**Kick-off: bamboo shelf cabinet for small bathrooms**

Our home stores want a narrow, free-standing bamboo cabinet for rented flats: open shelves above a closed cupboard with a door. Tenants need towels and toiletries off the floor, and the spare ones out of sight.

**Volume and cost.** 10,000 a year. Retail price 79 euros, so the works cost must stay under 24 euros.

**Place**
- Fits a gap 400 mm wide, with the door usable to at least 90 degrees. Stands at most 1,250 mm high and 420 mm out from the wall, handle included.
- Skirting boards are up to 18 mm thick.
- A mop head 45 mm high passes underneath.
- Wet floor, and air from 30 to 90 % humidity.

**Storage**
- Open shelves take towels folded to 270 x 300 mm and bottles 240 mm tall. The cupboard takes stacks of 320 mm.
- Every shelf and the cupboard floor carry 8 kg, spread, with at most 2 mm of sag.
- Nothing 20 mm across may drop through a shelf.
- Damp towels must dry in the shut cupboard: at least 100 cm² of free opening in its front.

**Use and safety**
- The door opens with a pull of 25 N or less, without dragging the empty cabinet along.
- Fully open, it survives a further 60 N push at the handle.
- Children will hang on it. 250 N on the free edge of the open door must not bring the empty cabinet down. Fixing to the wall is allowed.

**Delivery**
- At most 7 kg, in a flat pack no thicker than 150 mm before padding.
- The buyer puts it together with hand tools; a drill is acceptable for the wall only.

**Maker.** A bamboo furniture shop. Its routers cut one face per clamping with round cutters, and there is no money for moulds.

The designer's answer:

**What the bathroom asks for**

The heights add up from the floor. A mop needs 45 mm, the cupboard 320 mm and each open bay 240 mm. I put the cupboard floor at 88 mm and the shelves at 500, 800 and 1,100 mm. Another 300 mm bay would reach 1,400 mm, over the limit. A width of 360 mm leaves 20 mm on each side in the 400 mm gap, and 306 mm between the posts for a 270 mm towel.

I size each shelf and the floor for 100 N rather than the 80 N asked. The two hard cases come from the door: a child hanging on it, and a push against its open stop, which a short lever multiplies.

**Frames and decks instead of boards**

Two solid sides of 12 mm board would weigh 2 x 1.1 x 0.34 x 0.012 m³ x 650 kg/m³ = 5.8 kg, which leaves 1.2 kg for everything else. Posts and rails with 4 mm panels bring the whole cabinet to about 9.3 litres of bamboo, or 6.1 kg.

A cabinet glued up complete would be stiffest but cannot ship flat. Fully loose parts would leave the buyer with 24 slats to fit. So the factory glues two side frames, three shelves, a floor and a door, and the buyer screws them together. Packed flat, that is two frames (54 mm, with the door's stop bar beside them), a layer of shelves (28 mm) and a layer with floor, back and door (31 mm with its knob and strike), 113 mm in all.

**One screw at each corner**

Each end of a cross rail butts against a post and is drawn up by one countersunk 5 x 60 mm wood screw, with 33 mm in the rail. A second screw would stop a lone rail from turning, but the glued slats or floor panel already tie each rail to its partner. That keeps the count at 16 instead of 32, which serves the cost.

The 27 mm post has to hold a side rail's mortise and a crossing screw at the same height. Across it lie 11.5 mm of mortise, 3.75 mm of wood, the 5.5 mm screw hole and 6.25 mm of wood. The screws and shelf rails therefore sit 4.5 mm outward from the post's middle. At the front this also leaves room for the catch behind the door.

**Shelves that drain**

Eight slats of 25 x 6 mm at 40 mm pitch leave gaps of 15 mm. Each bears 12.5 N over 307 mm. With E at 10 GPa it sags 5 x 12.5 x 307³ / (384 x 10,000 x 450) = 1.05 mm. The ends lie on an 8 mm ledge in one continuous rebate per rail. Separate blind slots would mean 48 mortises per cabinet.

**Closing the cupboard without trapping damp**

The side and back panels are 4 mm cross-laminated bamboo plywood. Solid panels would move far more across the grain. They float in grooves with 0.8 mm free at each edge, against an estimated movement of about 1 mm across the whole panel. A panel pushed right over to one side still stands 4.2 mm in the other groove. The 6 mm floor is glued to its front and rear rails, and its sides lie on the lower side rails.

The door has ten fixed louvers cut from the slat strip. They stand upright, so their mortises are square to the stile and need no tilted clamping. Eleven gaps of 6 x 240 mm give 158 cm².

**A door on two pins**

Butt hinges would give the buyer small screws to line up. Instead, two 6 x 60 mm hardened stainless pins are bonded into the ends of the hinge stile and turn in blind holes in the rails above and below. A nylon washer carries the door, and the upper rail keeps it from lifting out.

The pins stand 10 mm from the door's edge, with 7 mm of wood beside their bores; at 5 mm only 2 mm would be left. Without a stop of its own, the door would swing to 121.5 degrees, where its face meets the post's rounded corner 13.5 mm from the pin axis, while the knob is 275 mm away. A push of 60 N would give 60 x 275 / 13.5 = 1,220 N at the corner and about 580 N on each pin, and a child on the door could bring the cabinet down sideways.

So a stop bar, 376 mm of the side rails' 15 x 30 mm stock, is glued to the front of the left post and reaches 4.5 mm in past it. The door's two rails meet it at 92.7 degrees, 21.5 mm from the pin axis. There 60 N gives 60 x 275 / 21.5 = 767 N on the bar and about 350 N on each pin. In the cabinet's rail that is 350 / (6 x 8) = 7 MPa, along the grain. Even if only 60 mm at each end of the bar bore the push, its 19.5 mm wide glue line would see 767 x 12 / (120 x 19.5² / 6) = 1.2 MPa of peel. A jig places the bar to 0.5 mm, which with 0.25 mm of play at the pins keeps the stop between 90 and 95 degrees.

A bought magnetic catch of 15 N holds the door and is its closing stop. Slotted flanges let the buyer set the door flush.

**Keeping it upright**

Empty and loose, the cabinet tips at under 10 N on its top edge. Feet that balance a child on the open door would reach about 555 mm from the wall, over the limit, so a nylon strap runs from under the top rear rail to a wall plug, across a 20 mm space that clears the skirting. With 250 N on the free edge at 90 degrees, the strap bears (250 x 294 - 60 x 157) / 1,072 = 60 N.

**What the shop does**

Posts, rails, stiles and the stop bar are sawn from laminated bamboo planed to section, then routed and drilled. Mortises and stopped grooves have round ends to suit the cutters, and tenons are rounded to match. All four posts start as one stock. Pilot holes keep the bamboo from splitting. The two upper shelves are identical: every rail in them has the strap's pilot hole. Panels are sawn from plywood sheet, and the knob is turned from rod. Screws, pins, washers, catch, strike, strap, plug and rubber pads are bought.

**Order of assembly**

In the factory, the rails of each side are glued between two posts, with the panel loose in its grooves, and the stop bar is glued to the front left post; the decks and door are glued up, and pins, knob and strike fitted. The buyer screws the floor to the left frame, slides in the back panel, stands the washer and door on the floor rail, and lowers the cupboard's roof over panel and upper pin. The other shelves and the right frame follow. Then come the catch, and the strap with its wall plug.

**Check against the brief**

- Place: met. It is 360 mm wide, 1,100 mm high and 375 mm from wall to stop bar. At 90 degrees the door and knob stay within the cabinet's width.
- Skirting and mop: met, with 20 mm behind and 52 mm under the lowest rails.
- Storage sizes: met. Shelves are 306 mm between posts and 337 mm deep, open bays about 265 mm at the lowest point, under the strap's screw, and the cupboard opening 384 mm.
- Load and sag: met by calculation at 100 N when first loaded, with about 1.1 mm on the shelves and 1.3 mm on the floor. At the 80 N asked, the floor's 1.0 mm may grow 1.9 times before it passes 2 mm; creep in damp air is to be tested.
- Gaps and drying: met, at 15 mm and 158 cm².
- Humidity and wet floor: to be tested. The pads lift the posts' end grain only 2 mm, so it needs a sealer, which isn't specified yet.
- Door pull: met on the catch's rating, about 16 N at the knob. With a friction of 0.5 the empty cabinet slides at about 60 x 0.5 = 30 N; the pads' grip on a wet floor is to be tested.
- 60 N push at the stop: to be tested, the stop bar's glue line with it. Against the post's corner I would expect a peak of 15 MPa on the stile. At the bar the pins load it less, so I take that as the stile's upper limit at 60 N; a harder push can damage it. The door's rails meet the bar's edge on only 24 mm each, with 767 / 48 = 16 N/mm, where the stile would have met the post with 1,220 / 370 = 3.3 N/mm. Whether the edge dents them is to be tested too.
- Hanging child: tipping met by calculation, with the strap fitted. Beyond about 100 degrees the load would lie so far outside the left feet that an empty cabinet could go over sideways. The stop bar ends the swing at 92.7 degrees, and even at 95 the free edge is 140 + 290 x sin 5° = 165 mm from the cabinet's middle, inside the feet at 166.5 mm. The strength of the door, and of the rails round its pins, under this load is to be tested.
- Pack: met, at 113 mm.
- Mass: not yet shown. The bamboo's 6.1 kg and about 0.2 kg of fittings stay under 7 kg, but bamboo of 730 kg/m³ would use up the rest. Its density and the carton's weight must be settled before release.
- Hand tools: met, with a 3 mm hexagon key and a screwdriver, plus a drill for the wall.
- Works cost: not costed. Material, bought parts and shop time must be added up against the 24 euros before release. The single screws, shared strip and absence of moulds serve it.

Two more points stay open. The safety rests on a strap that the buyer must fit; the cabinet needs a warning label that says so, which isn't in the model yet. The floating back panel also lets the top lean up to about 10 mm sideways before it bears; until then only the clamped rail ends resist. If they slip in a sideways push test, the panel must be pinned to the rails above and below it.

design.py (build123d, millimetres) builds the pieces and their assembly, and ends with product, the parts list, where each made piece names the folder of its shop programs. Its other words: bodies: what moves as one, the first standing still; joins: how the copies of a body hold; joints: a tree, each at 0 in the pose drawn; holds_by: the pair that keeps a setting, or hand, or load; flexible: thin and springy; stops: copies that meet at the end of a range; order: each copy with the way it comes from, and how far; show: about six seconds of the product at work; carries: the load of its use; yearly: how many are made in a year; spec: the ratings, loads, sizes and flows of such a product.

FILE: design.py
"""Bamboo bathroom tower: three slatted shelves, the lowest over a cupboard with a louvered door."""
from math import asin, atan2, degrees, hypot

from build123d import *


HEIGHT, WIDTH, DEPTH = 1100, 360, 340
FLOOR_TOP, ROOF_TOP = 88, 500  # the cupboard's floor, and the shelf that roofs it
MIDDLE_TOP = (ROOF_TOP + HEIGHT) / 2
SHELF_TOPS = (ROOF_TOP, MIDDLE_TOP, HEIGHT)
ROUND, EASE = 3, 1  # edge radii: posts, side rails and door; shelf rails, slats and louvers
FIT = 0.2  # play of a glued joint
ROOM = 0.5  # beyond tenons and louvers, and round the floor panel

# Side frames
POST = 27
POST_X, POST_Y = (WIDTH - POST) / 2, (DEPTH - POST) / 2
CLEAR_W, CLEAR_D = WIDTH - 2 * POST, DEPTH - 2 * POST
PAD_D, PAD_T = 18, 2  # rubber pads under the posts grip a wet floor
BAR_T, BAR_H = 15, 30  # side rails and door rails
MIDDLE_RISE = 5  # the middle side rails stand above their shelf
MORTISE_W, MORTISE_L, TENON_L = 8, 18, 11
PANEL_T, FLOOR_T = 4, 6
GROOVE_W, GROOVE_D, PANEL_IN = 4.4, 5.8, 5  # side and back panels float in grooves
SIDE_RAIL_ZS = [top - BAR_H / 2 for top in (FLOOR_TOP - FLOOR_T, ROOF_TOP, MIDDLE_TOP + MIDDLE_RISE, HEIGHT)]
SIDE_Z = SIDE_RAIL_ZS[0] + BAR_H / 2 - PANEL_IN
SIDE_W, SIDE_H = CLEAR_D + 2 * PANEL_IN, ROOF_TOP - BAR_H + PANEL_IN - SIDE_Z

# Shelves, floor and back
RAIL_T, RAIL_H = 15, 28
RAIL_OUT = 4.5  # from the middle of the posts; this leaves room for the catch behind the door
RAIL_Y = POST_Y + RAIL_OUT
LEDGE = 8  # the rebate that carries the slats
FLOOR_LEDGE = 5  # the floor rails are thicker by this ledge for the floor panel
SLATS, SLAT_W, SLAT_T, SLAT_PITCH = 8, 25, 6, 40
SLAT_L = 2 * (RAIL_Y + LEDGE) - RAIL_T
FLOOR_W, FLOOR_D = 2 * (POST_X - ROOM) - PANEL_T, 2 * RAIL_Y - RAIL_T
BACK_Z = FLOOR_TOP - PANEL_IN
BACK_W, BACK_H = CLEAR_W + 2 * PANEL_IN, ROOF_TOP - RAIL_H + PANEL_IN - BACK_Z

# Frame screws: countersunk wood screws 5 x 60 for a 3 mm hexagon key
SCREW_D, SCREW_L, SCREW_KEY, SCREW_HOLE, SCREW_PILOT = 5, 60, 3, 5.5, 3.5
SCREW_DROP = 16  # below the top of its shelf
ROOF_SCREW_DROP = 13.5  # the roof's screws lie higher, clear of the pivot hole and the back panel's groove
SCREW_ZS = [FLOOR_TOP - SCREW_DROP, ROOF_TOP - ROOF_SCREW_DROP, MIDDLE_TOP - SCREW_DROP, HEIGHT - SCREW_DROP]
SCREW_PILOT_L = SCREW_L - POST + 1

# Door
DOOR_OPEN = 57.5
DOOR_GAP, DOOR_H = 3, 376
DOOR_W = CLEAR_W - 2 * DOOR_GAP
STILE_W = 30
DOOR_CLEAR = DOOR_W - 2 * STILE_W
DOOR_RAIL_Z = (DOOR_H - BAR_H) / 2
LOUVERS, LOUVER_PITCH = 10, 31  # cut from the same strip as the slats
LOUVER_MORTISE_L = 28  # its round ends stay open beyond the louver's edges
LOUVER_Y = -2  # the louvers stand upright, close behind the door's face
LOUVER_ZS = [(k - (LOUVERS - 1) / 2) * LOUVER_PITCH for k in range(LOUVERS)]
DOOR_MORTISE_W, LOUVER_IN = 6, 6
LOUVER_L = DOOR_CLEAR + 2 * LOUVER_IN

# Pivots: ISO 8734 pins 6 x 60; at the open stop each bears six times the push on the knob
PIN_D, PIN_EDGE = 6, 10
PIN_L, PIN_GRIP = 60, 8  # length, and how far it enters its rail
PIN_SEAT, PIVOT_HOLE = 6.1, 6.5  # bonded in the stile, free in the rails
PIN_ROOM = 1  # beyond each pin's tip, and so the most that the door can lift
WASHER_D, WASHER_BORE, WASHER_T = 12, 6.4, 3  # carries the door
DOOR_Z = FLOOR_TOP + WASHER_T + DOOR_H / 2
TOP_GAP = ROOF_TOP - RAIL_H - DOOR_Z - DOOR_H / 2
PIVOT_L = PIN_GRIP + PIN_ROOM
PIN_DEPTHS = [PIN_L - PIN_GRIP - gap for gap in (WASHER_T, TOP_GAP)]  # in the stile's lower and upper end
PIN_X = PIN_EDGE - STILE_W / 2  # in the hinge stile
PIVOT_X = PIN_EDGE - DOOR_W / 2  # in the frame

# Knob, on a wood screw 3 x 25
KNOB_D, KNOB_L, KNOB_RIM, KNOB_EDGE = 20, 15, 3, 1
KNOB_FOOT, KNOB_NECK, KNOB_COVE = 11, 9, 4
KNOB_SCREW_D, KNOB_SCREW_L, KNOB_HOLE, KNOB_PILOT_L = 3, 25, 3.4, 10.5
SMALL_PILOT = 2  # for the screws of knob, strike and catch

# Magnetic catch, on two pan screws 2.9 x 13; strike, on a wood screw 2.5 x 10
CATCH_Z = 436
CATCH_T, CATCH_D, CATCH_H, CATCH_WALL = 14, 13, 27, 1.5
FLANGE_H, FLANGE_T = 46, 4.5
SEAT_L, SEAT_W, SEAT_D, SEAT_R = 60, 11, 1, 6.5  # a shallow flat in the post's rounded edge carries the catch
CATCH_PITCH, CATCH_SCREW_Y, SLOT_L, SLOT_W = 36, 4.5, 10, 3.2  # the catch can be set 1.5 further in or 2 further out
CATCH_SCREW_D, CATCH_SCREW_L = 2.9, 13
CATCH_PILOT_L = CATCH_SCREW_L - FLANGE_T  # stops short of the panel groove
POLE_H, POLE_T, MAGNET_T = 21, 1.5, 4.5
POLE_PROUD = 0.3
EAR_L, DIMPLE_D, DIMPLE_H = 4, 4, 1  # ears lock the pole plates in, dimples hold the magnet
MAGNET_L = CATCH_D - CATCH_WALL
MAGNET_X = CATCH_WALL + POLE_T + MAGNET_T / 2 - CATCH_T
STRIKE_H, STRIKE_T = 36, 1.2
STRIKE_W, STRIKE_X = 14, 7.5  # its width, and its place from the middle of the stile
STRIKE_SCREW_D, STRIKE_SCREW_L, STRIKE_HOLE, STRIKE_PILOT_L = 2.5, 10, 2.8, 10
STRIKE_Z = CATCH_Z - DOOR_Z
CATCH_Y = -RAIL_Y + BAR_T / 2 + STRIKE_T + POLE_PROUD
CATCH_PILOT_Y = POST_Y + CATCH_Y + CATCH_SCREW_Y

# Wall strap: the tower stands on its feet, and a strap from under the top rear rail to a wall plug keeps it from tipping
WALL_GAP = 20  # room for a skirting board
STRAP_W, STRAP_T, STRAP_BEND, STRAP_HOLE = 20, 1.2, 3, 4.5
STRAP_END, STRAP_DROP = 12, 20  # beyond each hole; the wall screw lies this far below the rail, in reach from the front
STRAP_SCREW_D, STRAP_SCREW_L, WALL_SCREW_L = 4.2, 19, 38
STRAP_PILOT, STRAP_PILOT_L = 3, 18  # in every shelf rail, so that either shelf goes on top, either way round
STRAP_WASHER_D, STRAP_WASHER_BORE, STRAP_WASHER_T = 9, 4.3, 0.8  # ISO 7089 M4
PLUG_D, PLUG_BORE, PLUG_L = 6, 3, 30
STRAP_REACH = DEPTH / 2 + WALL_GAP - RAIL_Y

# The door swings until its rails meet the rounded corner of the stop bar, which is side rail stock on the front left post.
STOP_IN = 4.5  # how far the bar reaches in past the post; this sets the stop between 90 and 95 degrees
CORNER_X, CORNER_Y = DOOR_GAP + PIN_EDGE + ROUND - STOP_IN, POST / 2 - RAIL_OUT - ROUND + BAR_T
DOOR_SWING = 180 - degrees(asin((BAR_T / 2 + ROUND) / hypot(CORNER_X, CORNER_Y)) + atan2(CORNER_Y, CORNER_X))


def x_face(x, y=0, z=0):
    """The outward face of a piece at x; its first coordinate runs upward."""
    return Plane(origin=(x, y, z), x_dir=(0, 0, 1), z_dir=(x, 0, 0))


def y_face(y, x=0, z=0):
    """The outward face of a piece at y; its first coordinate runs upward."""
    return Plane(origin=(x, y, z), x_dir=(0, 0, 1), z_dir=(0, y, 0))


def post(side, end):
    """side: -1 left, 1 right; end: -1 front, 1 rear."""
    with BuildPart() as p:
        with BuildSketch(Plane.XY.offset(PAD_T)):
            RectangleRounded(POST, POST, ROUND)
        extrude(amount=HEIGHT - PAD_T)
        with BuildSketch(y_face(-end * POST / 2)):  # mortises for the side rails
            with Locations(*[(z, 0) for z in SIDE_RAIL_ZS]):
                SlotOverall(MORTISE_L, MORTISE_W)
        extrude(amount=-TENON_L - ROOM, mode=Mode.SUBTRACT)
        with BuildSketch(y_face(-end * POST / 2)):  # groove for the side panel
            SlotCenterPoint((sum(SIDE_RAIL_ZS[:2]) / 2, 0), (SIDE_RAIL_ZS[1], 0), GROOVE_W)
        extrude(amount=-GROOVE_D, mode=Mode.SUBTRACT)
        if end > 0:
            with BuildSketch(x_face(-side * POST / 2, RAIL_OUT)):  # stopped groove for the back panel
                SlotCenterPoint((BACK_Z + BACK_H / 2, 0), (BACK_Z + BACK_H, 0), GROOVE_W)
            extrude(amount=-GROOVE_D, mode=Mode.SUBTRACT)
        with Locations(x_face(side * POST / 2, end * RAIL_OUT)), Locations(*[(z, 0) for z in SCREW_ZS]):
            CounterSinkHole(SCREW_HOLE / 2, SCREW_D, counter_sink_angle=90)
    return p.part


def make_front_left_post():
    return post(-1, -1)


def make_front_right_post():
    with BuildPart() as p:
        add(post(1, -1))
        with BuildSketch(x_face(-POST / 2, POST / 2, CATCH_Z)):  # seat for the catch, open to the rear
            RectangleRounded(SEAT_L, 2 * SEAT_W, SEAT_R)
        extrude(amount=-SEAT_D, mode=Mode.SUBTRACT)
        with Locations(x_face(SEAT_D - POST / 2, CATCH_PILOT_Y, CATCH_Z)), GridLocations(CATCH_PITCH, 0, 2, 1):
            Hole(SMALL_PILOT / 2, CATCH_PILOT_L)
    return p.part


def make_rear_left_post():
    return post(-1, 1)


def make_rear_right_post():
    return post(1, 1)


def tenoned_rail(length, mortise_w):
    """A rail along X, length between its shoulders, with a round-edged tenon at each end."""
    with BuildPart() as p:
        with BuildSketch(Plane.YZ):
            RectangleRounded(BAR_T, BAR_H, ROUND)
        extrude(amount=length / 2, both=True)
        with BuildSketch(Plane.YZ):
            SlotOverall(MORTISE_L - FIT, mortise_w - FIT, rotation=90)
        extrude(amount=length / 2 + TENON_L, both=True)
    return p.part


def make_side_rail():
    return tenoned_rail(CLEAR_D, MORTISE_W)


def make_grooved_side_rail():
    with BuildPart() as p:
        add(make_side_rail())
        with BuildSketch(Plane.XY.offset(BAR_H / 2)):
            Rectangle(CLEAR_D, GROOVE_W)
        extrude(amount=-GROOVE_D, mode=Mode.SUBTRACT)
    return p.part


def rebated_rail(thickness, ledge, drop, screw_drop=SCREW_DROP):
    """A rail along X, its top at z = 0 and its screws at y = 0; the rebate opens toward +Y."""
    inner = thickness - RAIL_T / 2
    with BuildPart() as p:
        with BuildSketch(Plane.YZ), Locations((inner, 0)):
            RectangleRounded(thickness, RAIL_H, EASE, align=Align.MAX)
            Rectangle(ledge, drop, align=Align.MAX, mode=Mode.SUBTRACT)
        extrude(amount=CLEAR_W / 2, both=True)
        with Locations(x_face(-CLEAR_W / 2), x_face(CLEAR_W / 2)), Locations((-screw_drop, 0)):
            Hole(SCREW_PILOT / 2, SCREW_PILOT_L)
    return p.part


def make_shelf_rail():
    with BuildPart() as p:
        add(rebated_rail(RAIL_T, LEDGE, SLAT_T))
        with Locations(Pos(Z=-RAIL_H) * Rot(X=180)):
            Hole(STRAP_PILOT / 2, STRAP_PILOT_L)
    return p.part


def make_front_roof_rail():
    with BuildPart() as p:
        add(rebated_rail(RAIL_T, LEDGE, SLAT_T, ROOF_SCREW_DROP))
        with Locations(Pos(PIVOT_X, 0, -RAIL_H) * Rot(X=180)):
            Hole(PIVOT_HOLE / 2, PIVOT_L)
    return p.part


def make_rear_roof_rail():
    with BuildPart() as p:
        add(rebated_rail(RAIL_T, LEDGE, SLAT_T, ROOF_SCREW_DROP))
        with BuildSketch(Plane.XY.offset(-RAIL_H)):
            Rectangle(CLEAR_W, GROOVE_W)
        extrude(amount=GROOVE_D, mode=Mode.SUBTRACT)
    return p.part


def make_front_floor_rail():
    with BuildPart() as p:
        add(rebated_rail(RAIL_T + FLOOR_LEDGE, FLOOR_LEDGE, FLOOR_T))
        with Locations((PIVOT_X, 0, 0)):
            Hole(PIVOT_HOLE / 2, PIVOT_L)
    return p.part


def make_rear_floor_rail():
    with BuildPart() as p:
        add(rebated_rail(RAIL_T + FLOOR_LEDGE, FLOOR_LEDGE, FLOOR_T))
        with BuildSketch():
            Rectangle(CLEAR_W, GROOVE_W)
        extrude(amount=-GROOVE_D, mode=Mode.SUBTRACT)
    return p.part


def make_slat():
    with BuildPart() as p:
        with BuildSketch(Plane.XZ):
            RectangleRounded(SLAT_W, SLAT_T, EASE)
        extrude(amount=SLAT_L / 2, both=True)
    return p.part


def panel(width, height):
    with BuildPart() as p:
        with BuildSketch():
            Rectangle(width, PANEL_T)
        extrude(amount=height)
    return p.part


def make_side_panel():
    return panel(SIDE_W, SIDE_H)


def make_back_panel():
    return panel(BACK_W, BACK_H)


def make_floor_panel():
    with BuildPart() as p:
        with BuildSketch():
            Rectangle(FLOOR_W, FLOOR_D)
            with GridLocations(2 * POST_X, 2 * POST_Y, 2, 2):  # notches round the posts
                RectangleRounded(POST + 2 * ROOM, POST + 2 * ROOM, ROUND + ROOM, mode=Mode.SUBTRACT)
        extrude(amount=-FLOOR_T)
    return p.part


def stile(side):
    """side: -1 at the hinge, 1 at the knob."""
    with BuildPart() as p:
        Box(STILE_W, BAR_T, DOOR_H)
        inner = p.faces().sort_by(Axis.X)[0 if side > 0 else -1]
        fillet([e for e in p.edges().filter_by(Plane.XZ) if e not in inner.edges()], ROUND)
        with BuildSketch(x_face(-side * STILE_W / 2)):  # mortises for the rails
            with GridLocations(2 * DOOR_RAIL_Z, 0, 2, 1):
                SlotOverall(MORTISE_L, DOOR_MORTISE_W)
        extrude(amount=-TENON_L - ROOM, mode=Mode.SUBTRACT)
        with BuildSketch(x_face(-side * STILE_W / 2, LOUVER_Y)):  # mortises for the louvers
            with GridLocations(LOUVER_PITCH, 0, LOUVERS, 1):
                SlotOverall(LOUVER_MORTISE_L, SLAT_T + FIT)
        extrude(amount=-LOUVER_IN - ROOM, mode=Mode.SUBTRACT)
    return p.part


def make_hinge_stile():
    with BuildPart() as p:
        add(stile(-1))
        for turn, depth in zip((180, 0), PIN_DEPTHS):
            with Locations(Rot(X=turn) * Pos(PIN_X, 0, DOOR_H / 2)):
                Hole(PIN_SEAT / 2, depth)
    return p.part


def make_knob_stile():
    with BuildPart() as p:
        add(stile(1))
        with Locations(y_face(BAR_T / 2)):
            CounterSinkHole(KNOB_HOLE / 2, KNOB_SCREW_D, counter_sink_angle=90)
        with Locations(y_face(BAR_T / 2, STRIKE_X, STRIKE_Z)):
            Hole(SMALL_PILOT / 2, STRIKE_PILOT_L)
    return p.part


def make_door_rail():
    return tenoned_rail(DOOR_CLEAR, DOOR_MORTISE_W)


def make_louver():
    with BuildPart() as p:
        with BuildSketch(Plane.YZ):
            RectangleRounded(SLAT_T, SLAT_W, EASE)
        extrude(amount=LOUVER_L / 2, both=True)
    return p.part


def make_stop_bar():
    with BuildPart() as p:
        with BuildSketch():
            RectangleRounded(BAR_H, BAR_T, ROUND)
        extrude(amount=DOOR_H / 2, both=True)
    return p.part


def knob_section():
    """Half of the knob: x is the radius, y the length from its foot."""
    under = KNOB_L - KNOB_RIM
    with BuildSketch() as s:
        Polygon((0, 0), (KNOB_FOOT / 2, 0), (KNOB_NECK / 2, under), (KNOB_D / 2, under), (KNOB_D / 2, KNOB_L), (0, KNOB_L), align=None)
        fillet(s.vertices().group_by(Axis.X)[1], KNOB_COVE)
        fillet(s.vertices().group_by(Axis.X)[-1], KNOB_EDGE)
    return s.sketch


def make_knob():
    with BuildPart() as p:
        with BuildSketch(Plane.XZ):
            add(knob_section())
        revolve(axis=Axis.Z)
        with Locations(Rot(X=180)):
            Hole(SMALL_PILOT / 2, KNOB_PILOT_L)
    return p.part


# Bought parts
def cross_recess(d):
    with BuildSketch() as s:
        Rectangle(0.9 * d, d / 4)
        Rectangle(d / 4, 0.9 * d)
    return s.sketch


def wood_screw(d, length, drive):
    point = 1.2 * d
    with BuildPart() as p:
        with BuildSketch(Plane.XZ):
            Polygon((0, 0), (0, -length), (d / 2, point - length), (d / 2, -d / 2), (d, 0), align=None)
        revolve(axis=Axis.Z)
        extrude(drive, amount=-d / 2, mode=Mode.SUBTRACT)
    return p.part


def make_frame_screw():
    return wood_screw(SCREW_D, SCREW_L, RegularPolygon(SCREW_KEY / 2, 6, major_radius=False))


def make_knob_screw():
    return wood_screw(KNOB_SCREW_D, KNOB_SCREW_L, cross_recess(KNOB_SCREW_D))


def make_strike_screw():
    return wood_screw(STRIKE_SCREW_D, STRIKE_SCREW_L, cross_recess(STRIKE_SCREW_D))


def pan_screw(d, length):
    r, point, head_r, head_h = d / 2, 0.8 * d, 0.95 * d, 0.83 * d
    with BuildPart() as p:
        with BuildSketch(Plane.XZ) as s:
            Polygon((0, head_h), (0, -length), (r, point - length), (r, 0), (head_r, 0), (head_r, head_h), align=None)
            fillet(s.vertices().group_by(Axis.Y)[-1].sort_by(Axis.X)[-1], EASE)
        revolve(axis=Axis.Z)
        with BuildSketch(Plane.XY.offset(head_h)):
            add(cross_recess(d))
        extrude(amount=-r, mode=Mode.SUBTRACT)
    return p.part


def make_catch_screw():
    return pan_screw(CATCH_SCREW_D, CATCH_SCREW_L)


def make_strap_screw():
    return pan_screw(STRAP_SCREW_D, STRAP_SCREW_L)


def make_wall_screw():
    return pan_screw(STRAP_SCREW_D, WALL_SCREW_L)


def make_pivot_pin():
    with BuildPart() as p:
        with BuildSketch():
            Circle(PIN_D / 2)
        extrude(amount=PIN_L)
        chamfer(p.edges().filter_by(GeomType.CIRCLE), PIN_D / 10)
    return p.part


def ring(d, bore, length):
    with BuildPart() as p:
        with BuildSketch():
            Circle(d / 2)
            Circle(bore / 2, mode=Mode.SUBTRACT)
        extrude(amount=length)
    return p.part


def make_thrust_washer():
    return ring(WASHER_D, WASHER_BORE, WASHER_T)


def make_strap_washer():
    return ring(STRAP_WASHER_D, STRAP_WASHER_BORE, STRAP_WASHER_T)


def make_wall_plug():
    return ring(PLUG_D, PLUG_BORE, PLUG_L)


def make_wall_strap():
    """It runs from its hole under the rail along +Y, and folds down the wall."""
    with BuildPart() as p:
        with BuildSketch(Plane.YZ) as s:
            with Locations((STRAP_REACH, 0)):
                Rectangle(STRAP_REACH + STRAP_END, STRAP_DROP + STRAP_END, align=Align.MAX)
            fillet(s.vertices().sort_by_distance((STRAP_REACH, 0, 0))[0], STRAP_BEND + STRAP_T)
            with Locations((STRAP_REACH - STRAP_T, -STRAP_T)):
                RectangleRounded(2 * STRAP_REACH, 2 * STRAP_DROP, STRAP_BEND, align=Align.MAX, mode=Mode.SUBTRACT)
        extrude(amount=STRAP_W / 2, both=True)
        with Locations(Plane.XY, y_face(STRAP_REACH, z=-STRAP_DROP)):
            Hole(STRAP_HOLE / 2)
    return p.part


def make_foot_pad():
    with BuildPart() as p:
        with BuildSketch():
            Circle(PAD_D / 2)
        extrude(amount=-PAD_T)
        fillet(p.edges().sort_by(Axis.Z)[0], EASE)
    return p.part


def pole_outline():
    """A pole plate with its two ears, about the middle of the magnet."""
    with BuildSketch() as s, Locations((MAGNET_L / 2, 0)):
        Rectangle(MAGNET_L + POLE_PROUD, POLE_H, align=(Align.MAX, Align.CENTER))
        Rectangle(EAR_L, CATCH_H - 2 * CATCH_WALL, align=(Align.MAX, Align.CENTER))
    return s.sketch


def make_catch_housing():
    """Its back lies on the post at x = 0; its mouth is at y = 0."""
    with BuildPart() as p:
        with BuildSketch(Plane.XZ):
            RectangleRounded(CATCH_T, CATCH_H, EASE, align=(Align.MAX, Align.CENTER))
        extrude(amount=-CATCH_D)
        with BuildSketch(Plane.YZ), Locations((CATCH_D / 2, 0)):
            RectangleRounded(CATCH_D, FLANGE_H, ROUND)
            with GridLocations(0, CATCH_PITCH, 1, 2):
                SlotOverall(SLOT_L, SLOT_W, mode=Mode.SUBTRACT)
        extrude(amount=-FLANGE_T)
        with BuildSketch(Plane.YZ.offset(MAGNET_X)), Locations((MAGNET_L / 2, 0)):
            add(pole_outline())
        extrude(amount=MAGNET_T / 2 + POLE_T, both=True, mode=Mode.SUBTRACT)
    return p.part


def make_catch_magnet():
    with BuildPart() as p:
        with BuildSketch(Plane.YZ):
            Rectangle(MAGNET_L, POLE_H)
            Circle(DIMPLE_D / 2, mode=Mode.SUBTRACT)
        extrude(amount=MAGNET_T / 2, both=True)
    return p.part


def make_pole_plate():
    with BuildPart() as p:
        with BuildSketch(Plane.YZ):
            add(pole_outline())
        extrude(amount=POLE_T)
        with BuildSketch(Plane.YZ):
            Circle(DIMPLE_D / 2)
        extrude(amount=-DIMPLE_H)
    return p.part

def make_strike_plate():
    with BuildPart() as p:
        with BuildSketch():
            RectangleRounded(STRIKE_W, STRIKE_H, ROUND)
        extrude(amount=-STRIKE_T)
        CounterSinkHole(STRIKE_HOLE / 2, STRIKE_SCREW_D, counter_sink_angle=90)
    return p.part


if __name__ == "__main__":
    side_rail, grooved_rail, side_panel = make_side_rail(), make_grooved_side_rail(), make_side_panel()
    shelf_rail, slat, door_rail, louver = make_shelf_rail(), make_slat(), make_door_rail(), make_louver()
    frame_screw, catch_screw, pin, pole = make_frame_screw(), make_catch_screw(), make_pivot_pin(), make_pole_plate()
    pad, strap_washer = make_foot_pad(), make_strap_washer()
    sides = [Pos(x, 0, 0) * Rot(Z=90) for x in (-POST_X, POST_X)]
    front, rear = Pos(0, -RAIL_Y, 0), Pos(0, RAIL_Y, 0) * Rot(Z=180)
    pivot = Pos(PIVOT_X, -RAIL_Y, DOOR_Z)
    door = pivot * Rot(Z=-DOOR_OPEN) * Pos(X=-PIVOT_X)
    hinge_side, knob_side = (door * Pos(X=s * (DOOR_W - STILE_W) / 2) for s in (-1, 1))
    strike = knob_side * Pos(STRIKE_X, BAR_T / 2 + STRIKE_T, STRIKE_Z) * Rot(X=-90)
    catch = Pos(CLEAR_W / 2 + SEAT_D, CATCH_Y, CATCH_Z)
    magnet = catch * Pos(MAGNET_X, MAGNET_L / 2, 0)

    strap = Pos(0, RAIL_Y, HEIGHT - RAIL_H)
    rail_eye, wall_eye = strap * Rot(X=180), strap * Pos(0, STRAP_REACH, -STRAP_DROP) * Rot(X=90)
    assembly = Compound(children=[
        Pos(-POST_X, -POST_Y, 0) * make_front_left_post(),  # Front left post-1
        Pos(POST_X, -POST_Y, 0) * make_front_right_post(),  # Front right post-1
        Pos(-POST_X, POST_Y, 0) * make_rear_left_post(),  # Rear left post-1
        Pos(POST_X, POST_Y, 0) * make_rear_right_post(),  # Rear right post-1
        Pos(STOP_IN - (CLEAR_W + BAR_H) / 2, -(DEPTH + BAR_T) / 2, DOOR_Z) * make_stop_bar(),  # Stop bar-1
        *[side * Pos(Z=z) * Rot(X=turn) * grooved_rail for side in sides for z, turn in zip(SIDE_RAIL_ZS, (0, 180))],  # Grooved side rail
        *[side * Pos(Z=z) * side_rail for side in sides for z in SIDE_RAIL_ZS[2:]],  # Side rail
        *[side * Pos(Z=SIDE_Z) * side_panel for side in sides],  # Side panel
        front * Pos(Z=FLOOR_TOP) * make_front_floor_rail(),  # Front floor rail-1
        rear * Pos(Z=FLOOR_TOP) * make_rear_floor_rail(),  # Rear floor rail-1
        Pos(Z=FLOOR_TOP) * make_floor_panel(),  # Floor panel-1
        rear * Pos(Z=BACK_Z) * make_back_panel(),  # Back panel-1
        front * Pos(Z=ROOF_TOP) * make_front_roof_rail(),  # Front roof rail-1
        rear * Pos(Z=ROOF_TOP) * make_rear_roof_rail(),  # Rear roof rail-1
        *[end * Pos(Z=top) * shelf_rail for top in SHELF_TOPS[1:] for end in (front, rear)],  # Shelf rail
        *[Pos(Z=top - SLAT_T / 2) * place * slat for top in SHELF_TOPS for place in GridLocations(SLAT_PITCH, 0, SLATS, 1)],  # Slat
        *[Pos(s * WIDTH / 2, y, z) * Rot(Y=s * 90) * frame_screw for s in (-1, 1) for z in SCREW_ZS for y in (-RAIL_Y, RAIL_Y)],  # Frame screw
        hinge_side * make_hinge_stile(),  # Hinge stile-1
        knob_side * make_knob_stile(),  # Knob stile-1
        *[door * Pos(Z=z) * door_rail for z in (-DOOR_RAIL_Z, DOOR_RAIL_Z)],  # Door rail
        *[door * Pos(0, LOUVER_Y, z) * louver for z in LOUVER_ZS],  # Louver
        *[pivot * Rot(X=turn) * Pos(Z=DOOR_H / 2 - depth) * pin for turn, depth in zip((180, 0), PIN_DEPTHS)],  # Pivot pin
        Pos(PIVOT_X, -RAIL_Y, FLOOR_TOP) * make_thrust_washer(),  # Thrust washer-1
        knob_side * Pos(Y=-BAR_T / 2) * Rot(X=90) * make_knob(),  # Knob-1
        knob_side * Pos(Y=BAR_T / 2) * Rot(X=-90) * make_knob_screw(),  # Knob screw-1
        strike * make_strike_plate(),  # Strike plate-1
        strike * make_strike_screw(),  # Strike screw-1
        catch * make_catch_housing(),  # Catch housing-1
        magnet * make_catch_magnet(),  # Catch magnet-1
        *[magnet * Rot(Y=turn) * Pos(X=MAGNET_T / 2) * pole for turn in (180, 0)],  # Pole plate
        *[catch * Pos(-FLANGE_T, CATCH_SCREW_Y, s * CATCH_PITCH / 2) * Rot(Y=-90) * catch_screw for s in (-1, 1)],  # Catch screw
        *[Pos(Z=PAD_T) * place * pad for place in GridLocations(2 * POST_X, 2 * POST_Y, 2, 2)],  # Foot pad
        strap * make_wall_strap(),  # Wall strap-1
        *[eye * Pos(Z=STRAP_T) * strap_washer for eye in (rail_eye, wall_eye)],  # Strap washer
        rail_eye * Pos(Z=STRAP_T + STRAP_WASHER_T) * make_strap_screw(),  # Strap screw-1
        wall_eye * Pos(Z=STRAP_T + STRAP_WASHER_T) * make_wall_screw(),  # Wall screw-1
        wall_eye * Pos(Z=-PLUG_L) * make_wall_plug(),  # Wall plug-1
    ])


def copies(name, count, group=0):
    """The names of one group of count copies."""
    return [f"{name}-{group * count + k + 1}" for k in range(count)]


def put(names, way, travel=30):
    return {"put": names, "from": way, "travel": travel}


LEFT, RIGHT, FRONT, REAR, ABOVE, BELOW = [-1, 0, 0], [1, 0, 0], [0, -1, 0], [0, 1, 0], [0, 0, 1], [0, 0, -1]
DOOR_EDGE, DOOR_BACK, DOOR_FACE = (list(Vector(v).rotate(Axis.Z, -DOOR_OPEN)) for v in ((1, 0, 0), (0, 1, 0), (0, -1, 0)))
FRAMES = {f"{hand} frame": (f"Rear {hand} post-1", f"Front {hand} post-1", copies("Grooved side rail", 2, k) + copies("Side rail", 2, k), f"Side panel-{k + 1}")
          for k, hand in enumerate(("left", "right"))}
DECKS = {"floor": (["Front floor rail-1", "Rear floor rail-1"], ["Floor panel-1"]),
         "roof": (["Front roof rail-1", "Rear roof rail-1"], copies("Slat", SLATS)),
         "middle shelf": (copies("Shelf rail", 2), copies("Slat", SLATS, 1)),
         "top shelf": (copies("Shelf rail", 2, 1), copies("Slat", SLATS, 2))}
POSTS = [f"{end} {hand} post-1" for hand in ("left", "right") for end in ("Front", "Rear")]
STILES, DOOR_BARS = ["Hinge stile-1", "Knob stile-1"], copies("Door rail", 2) + copies("Louver", LOUVERS)
MADE = {"bamboo": ["Front left post", "Front right post", "Rear left post", "Rear right post", "Side rail", "Grooved side rail",
                   "Shelf rail", "Front roof rail", "Rear roof rail", "Front floor rail", "Rear floor rail", "Slat",
                   "Hinge stile", "Knob stile", "Door rail", "Louver", "Knob", "Stop bar"],
        "plywood": ["Side panel", "Back panel", "Floor panel"]}  # cross-laminated bamboo ply
CATCH = f"magnetic cupboard catch {FLANGE_H} x {CATCH_D} x {CATCH_T}, 15 N"

product = {
    "name": "Bamboo bathroom tower with louvered door",
    "yearly": 10000,
    "pieces": {
        **{name: {"folder": name.lower().replace(" ", "_"), "material": material, "finish": "bamboo"} for material, names in MADE.items() for name in names},
        "Frame screw": {"bought": f"WOOD {SCREW_D}x{SCREW_L}", "finish": "blackened steel"},  # black zinc plate and a hexagon socket
        "Knob screw": {"bought": f"WOOD {KNOB_SCREW_D}x{KNOB_SCREW_L}"},
        "Strike screw": {"bought": f"WOOD {STRIKE_SCREW_D}x{STRIKE_SCREW_L}"},
        "Catch screw": {"bought": f"TAPPING {CATCH_SCREW_D}x{CATCH_SCREW_L}"},
        "Pivot pin": {"bought": f"hardened stainless dowel pin ISO 8734 C1, {PIN_D} x {PIN_L}", "material": "stainless steel 420", "grams": 13},
        "Thrust washer": {"bought": f"nylon spacer washer {WASHER_BORE} x {WASHER_D} x {WASHER_T}", "material": "PA6", "finish": "white plastic", "grams": 0.3},
        "Catch housing": {"bought": CATCH, "material": "PP", "finish": "white plastic", "grams": 3},
        "Catch magnet": {"bought": CATCH, "material": "ferrite", "finish": "light grey paint", "grams": 6},
        "Pole plate": {"bought": CATCH, "material": "steel DC01", "finish": "blackened steel", "grams": 3},  # dark zinc plate
        "Strike plate": {"bought": f"strike plate {STRIKE_H} x {STRIKE_W} x {STRIKE_T}, sold with the magnetic catch", "material": "steel DC01", "finish": "zinc steel", "grams": 5},
        "Foot pad": {"bought": f"FOOT {PAD_D}x{PAD_T}"},
        "Wall strap": {"bought": f"nylon anti-tip furniture strap, {STRAP_W} wide", "material": "PA6", "finish": "white plastic", "grams": 2, "flexible": True},
        "Strap washer": {"bought": "ISO7089 M4"},
        "Strap screw": {"bought": f"TAPPING {STRAP_SCREW_D}x{STRAP_SCREW_L}"},
        "Wall screw": {"bought": f"TAPPING {STRAP_SCREW_D}x{WALL_SCREW_L}"},
        "Wall plug": {"bought": f"nylon wall plug {PLUG_D} x {PLUG_L}", "material": "PA6", "finish": "grey plastic", "grams": 0.7},
    },
    "bodies": {"frame": [], "door": [*STILES, *DOOR_BARS, *copies("Pivot pin", 2), "Knob-1", "Knob screw-1", "Strike plate-1", "Strike screw-1"]},
    "joins": [  # water-resistant wood glue; epoxy for the pins; the pads are self-adhesive
        *[[rail, leg, "glue"] for *legs, rails, _ in FRAMES.values() for rail in rails for leg in legs],
        *[[board, rail, "glue"] for rails, boards in DECKS.values() for board in boards for rail in rails],
        *[[bar, edge, "glue"] for bar in DOOR_BARS for edge in STILES],
        *[[name, "Hinge stile-1", "glue"] for name in copies("Pivot pin", 2)],
        *[[name, leg, "glue"] for name, leg in zip(copies("Foot pad", 4), POSTS)],
        ["Stop bar-1", "Front left post-1", "glue"],
    ],
    "joints": [{"name": "swing", "type": "hinge", "on": "frame", "moves": "door", "at": [PIVOT_X, -RAIL_Y, DOOR_Z], "axis": BELOW,
                "range": [-DOOR_OPEN, round(DOOR_SWING - DOOR_OPEN, 1)],
                "holds_by": ["Strike plate-1", "Pole plate-1"]}],  # both pole plates hold the shut door by magnetism; open, it swings freely
    "stops": [{"joint": "swing", "at": -DOOR_OPEN, "between": ["Strike plate-1", "Pole plate-1"]},
              {"joint": "swing", "at": round(DOOR_SWING - DOOR_OPEN, 1), "between": ["Door rail-1", "Stop bar-1"]}],
    "order": [
        # Made up in the factory
        *[{"group": name, "steps": [{"put": [first]}, put(rails, FRONT), put([board], FRONT, DEPTH), put([second], FRONT), put(copies("Foot pad", 2, k), BELOW),
                                     *([put(["Stop bar-1"], FRONT)] if k == 0 else [])]}
          for k, (name, (first, second, rails, board)) in enumerate(FRAMES.items())],
        *[{"group": name, "steps": [{"put": rails[1:]}, put(boards, ABOVE), put(rails[:1], FRONT)]} for name, (rails, boards) in DECKS.items()],
        {"group": "door", "steps": [
            {"put": ["Hinge stile-1"]}, put(DOOR_BARS, DOOR_EDGE), put(["Knob stile-1"], DOOR_EDGE),
            put(["Pivot pin-1"], BELOW), put(["Pivot pin-2"], ABOVE),
            put(["Strike plate-1"], DOOR_BACK), put(["Strike screw-1"], DOOR_BACK),
            put(["Knob-1"], DOOR_FACE), put(["Knob screw-1"], DOOR_BACK)]},
        # Screwed together by the buyer
        {"put": ["@left frame"]},
        put(["@floor"], RIGHT), put(copies("Frame screw", 2), LEFT, SCREW_L + 10),
        put(["Back panel-1"], RIGHT, WIDTH), put(["Thrust washer-1"], ABOVE), put(["@door"], ABOVE),
        put(["@roof"], ABOVE, 50), put(copies("Frame screw", 2, 1), LEFT, SCREW_L + 10),
        put(["@middle shelf"], RIGHT), put(copies("Frame screw", 2, 2), LEFT, SCREW_L + 10),
        put(["@top shelf"], RIGHT), put(copies("Frame screw", 2, 3), LEFT, SCREW_L + 10),
        put(["@right frame"], RIGHT), put(copies("Frame screw", 8, 1), RIGHT, SCREW_L + 10),
        put(["Catch housing-1", "Catch magnet-1", *copies("Pole plate", 2)], LEFT), put(copies("Catch screw", 2), LEFT),
        put(["Wall strap-1"], BELOW), put(["Strap washer-1"], BELOW), put(["Strap screw-1"], BELOW),
        put(["Wall plug-1"], REAR), put(["Strap washer-2"], FRONT), put(["Wall screw-1"], FRONT, WALL_SCREW_L + 10),
    ],
    "show": [{"move": {"swing": -DOOR_OPEN}, "seconds": 1.8}, {"move": {"swing": -DOOR_OPEN}, "seconds": 0.6},
             {"move": {"swing": 90 - DOOR_OPEN}, "seconds": 2.4}, {"move": {"swing": 0}, "seconds": 1.2}],
    "carries": [{"on": boards, "newtons": 100} for _, boards in DECKS.values()],
    "spec": {"size": [WIDTH, None, HEIGHT], "grams": 6100,
             "loads": [{"on": "Knob-1", "newtons": 25, "way": DOOR_FACE}, {"joint": "swing", "newtons": 60}]},
}
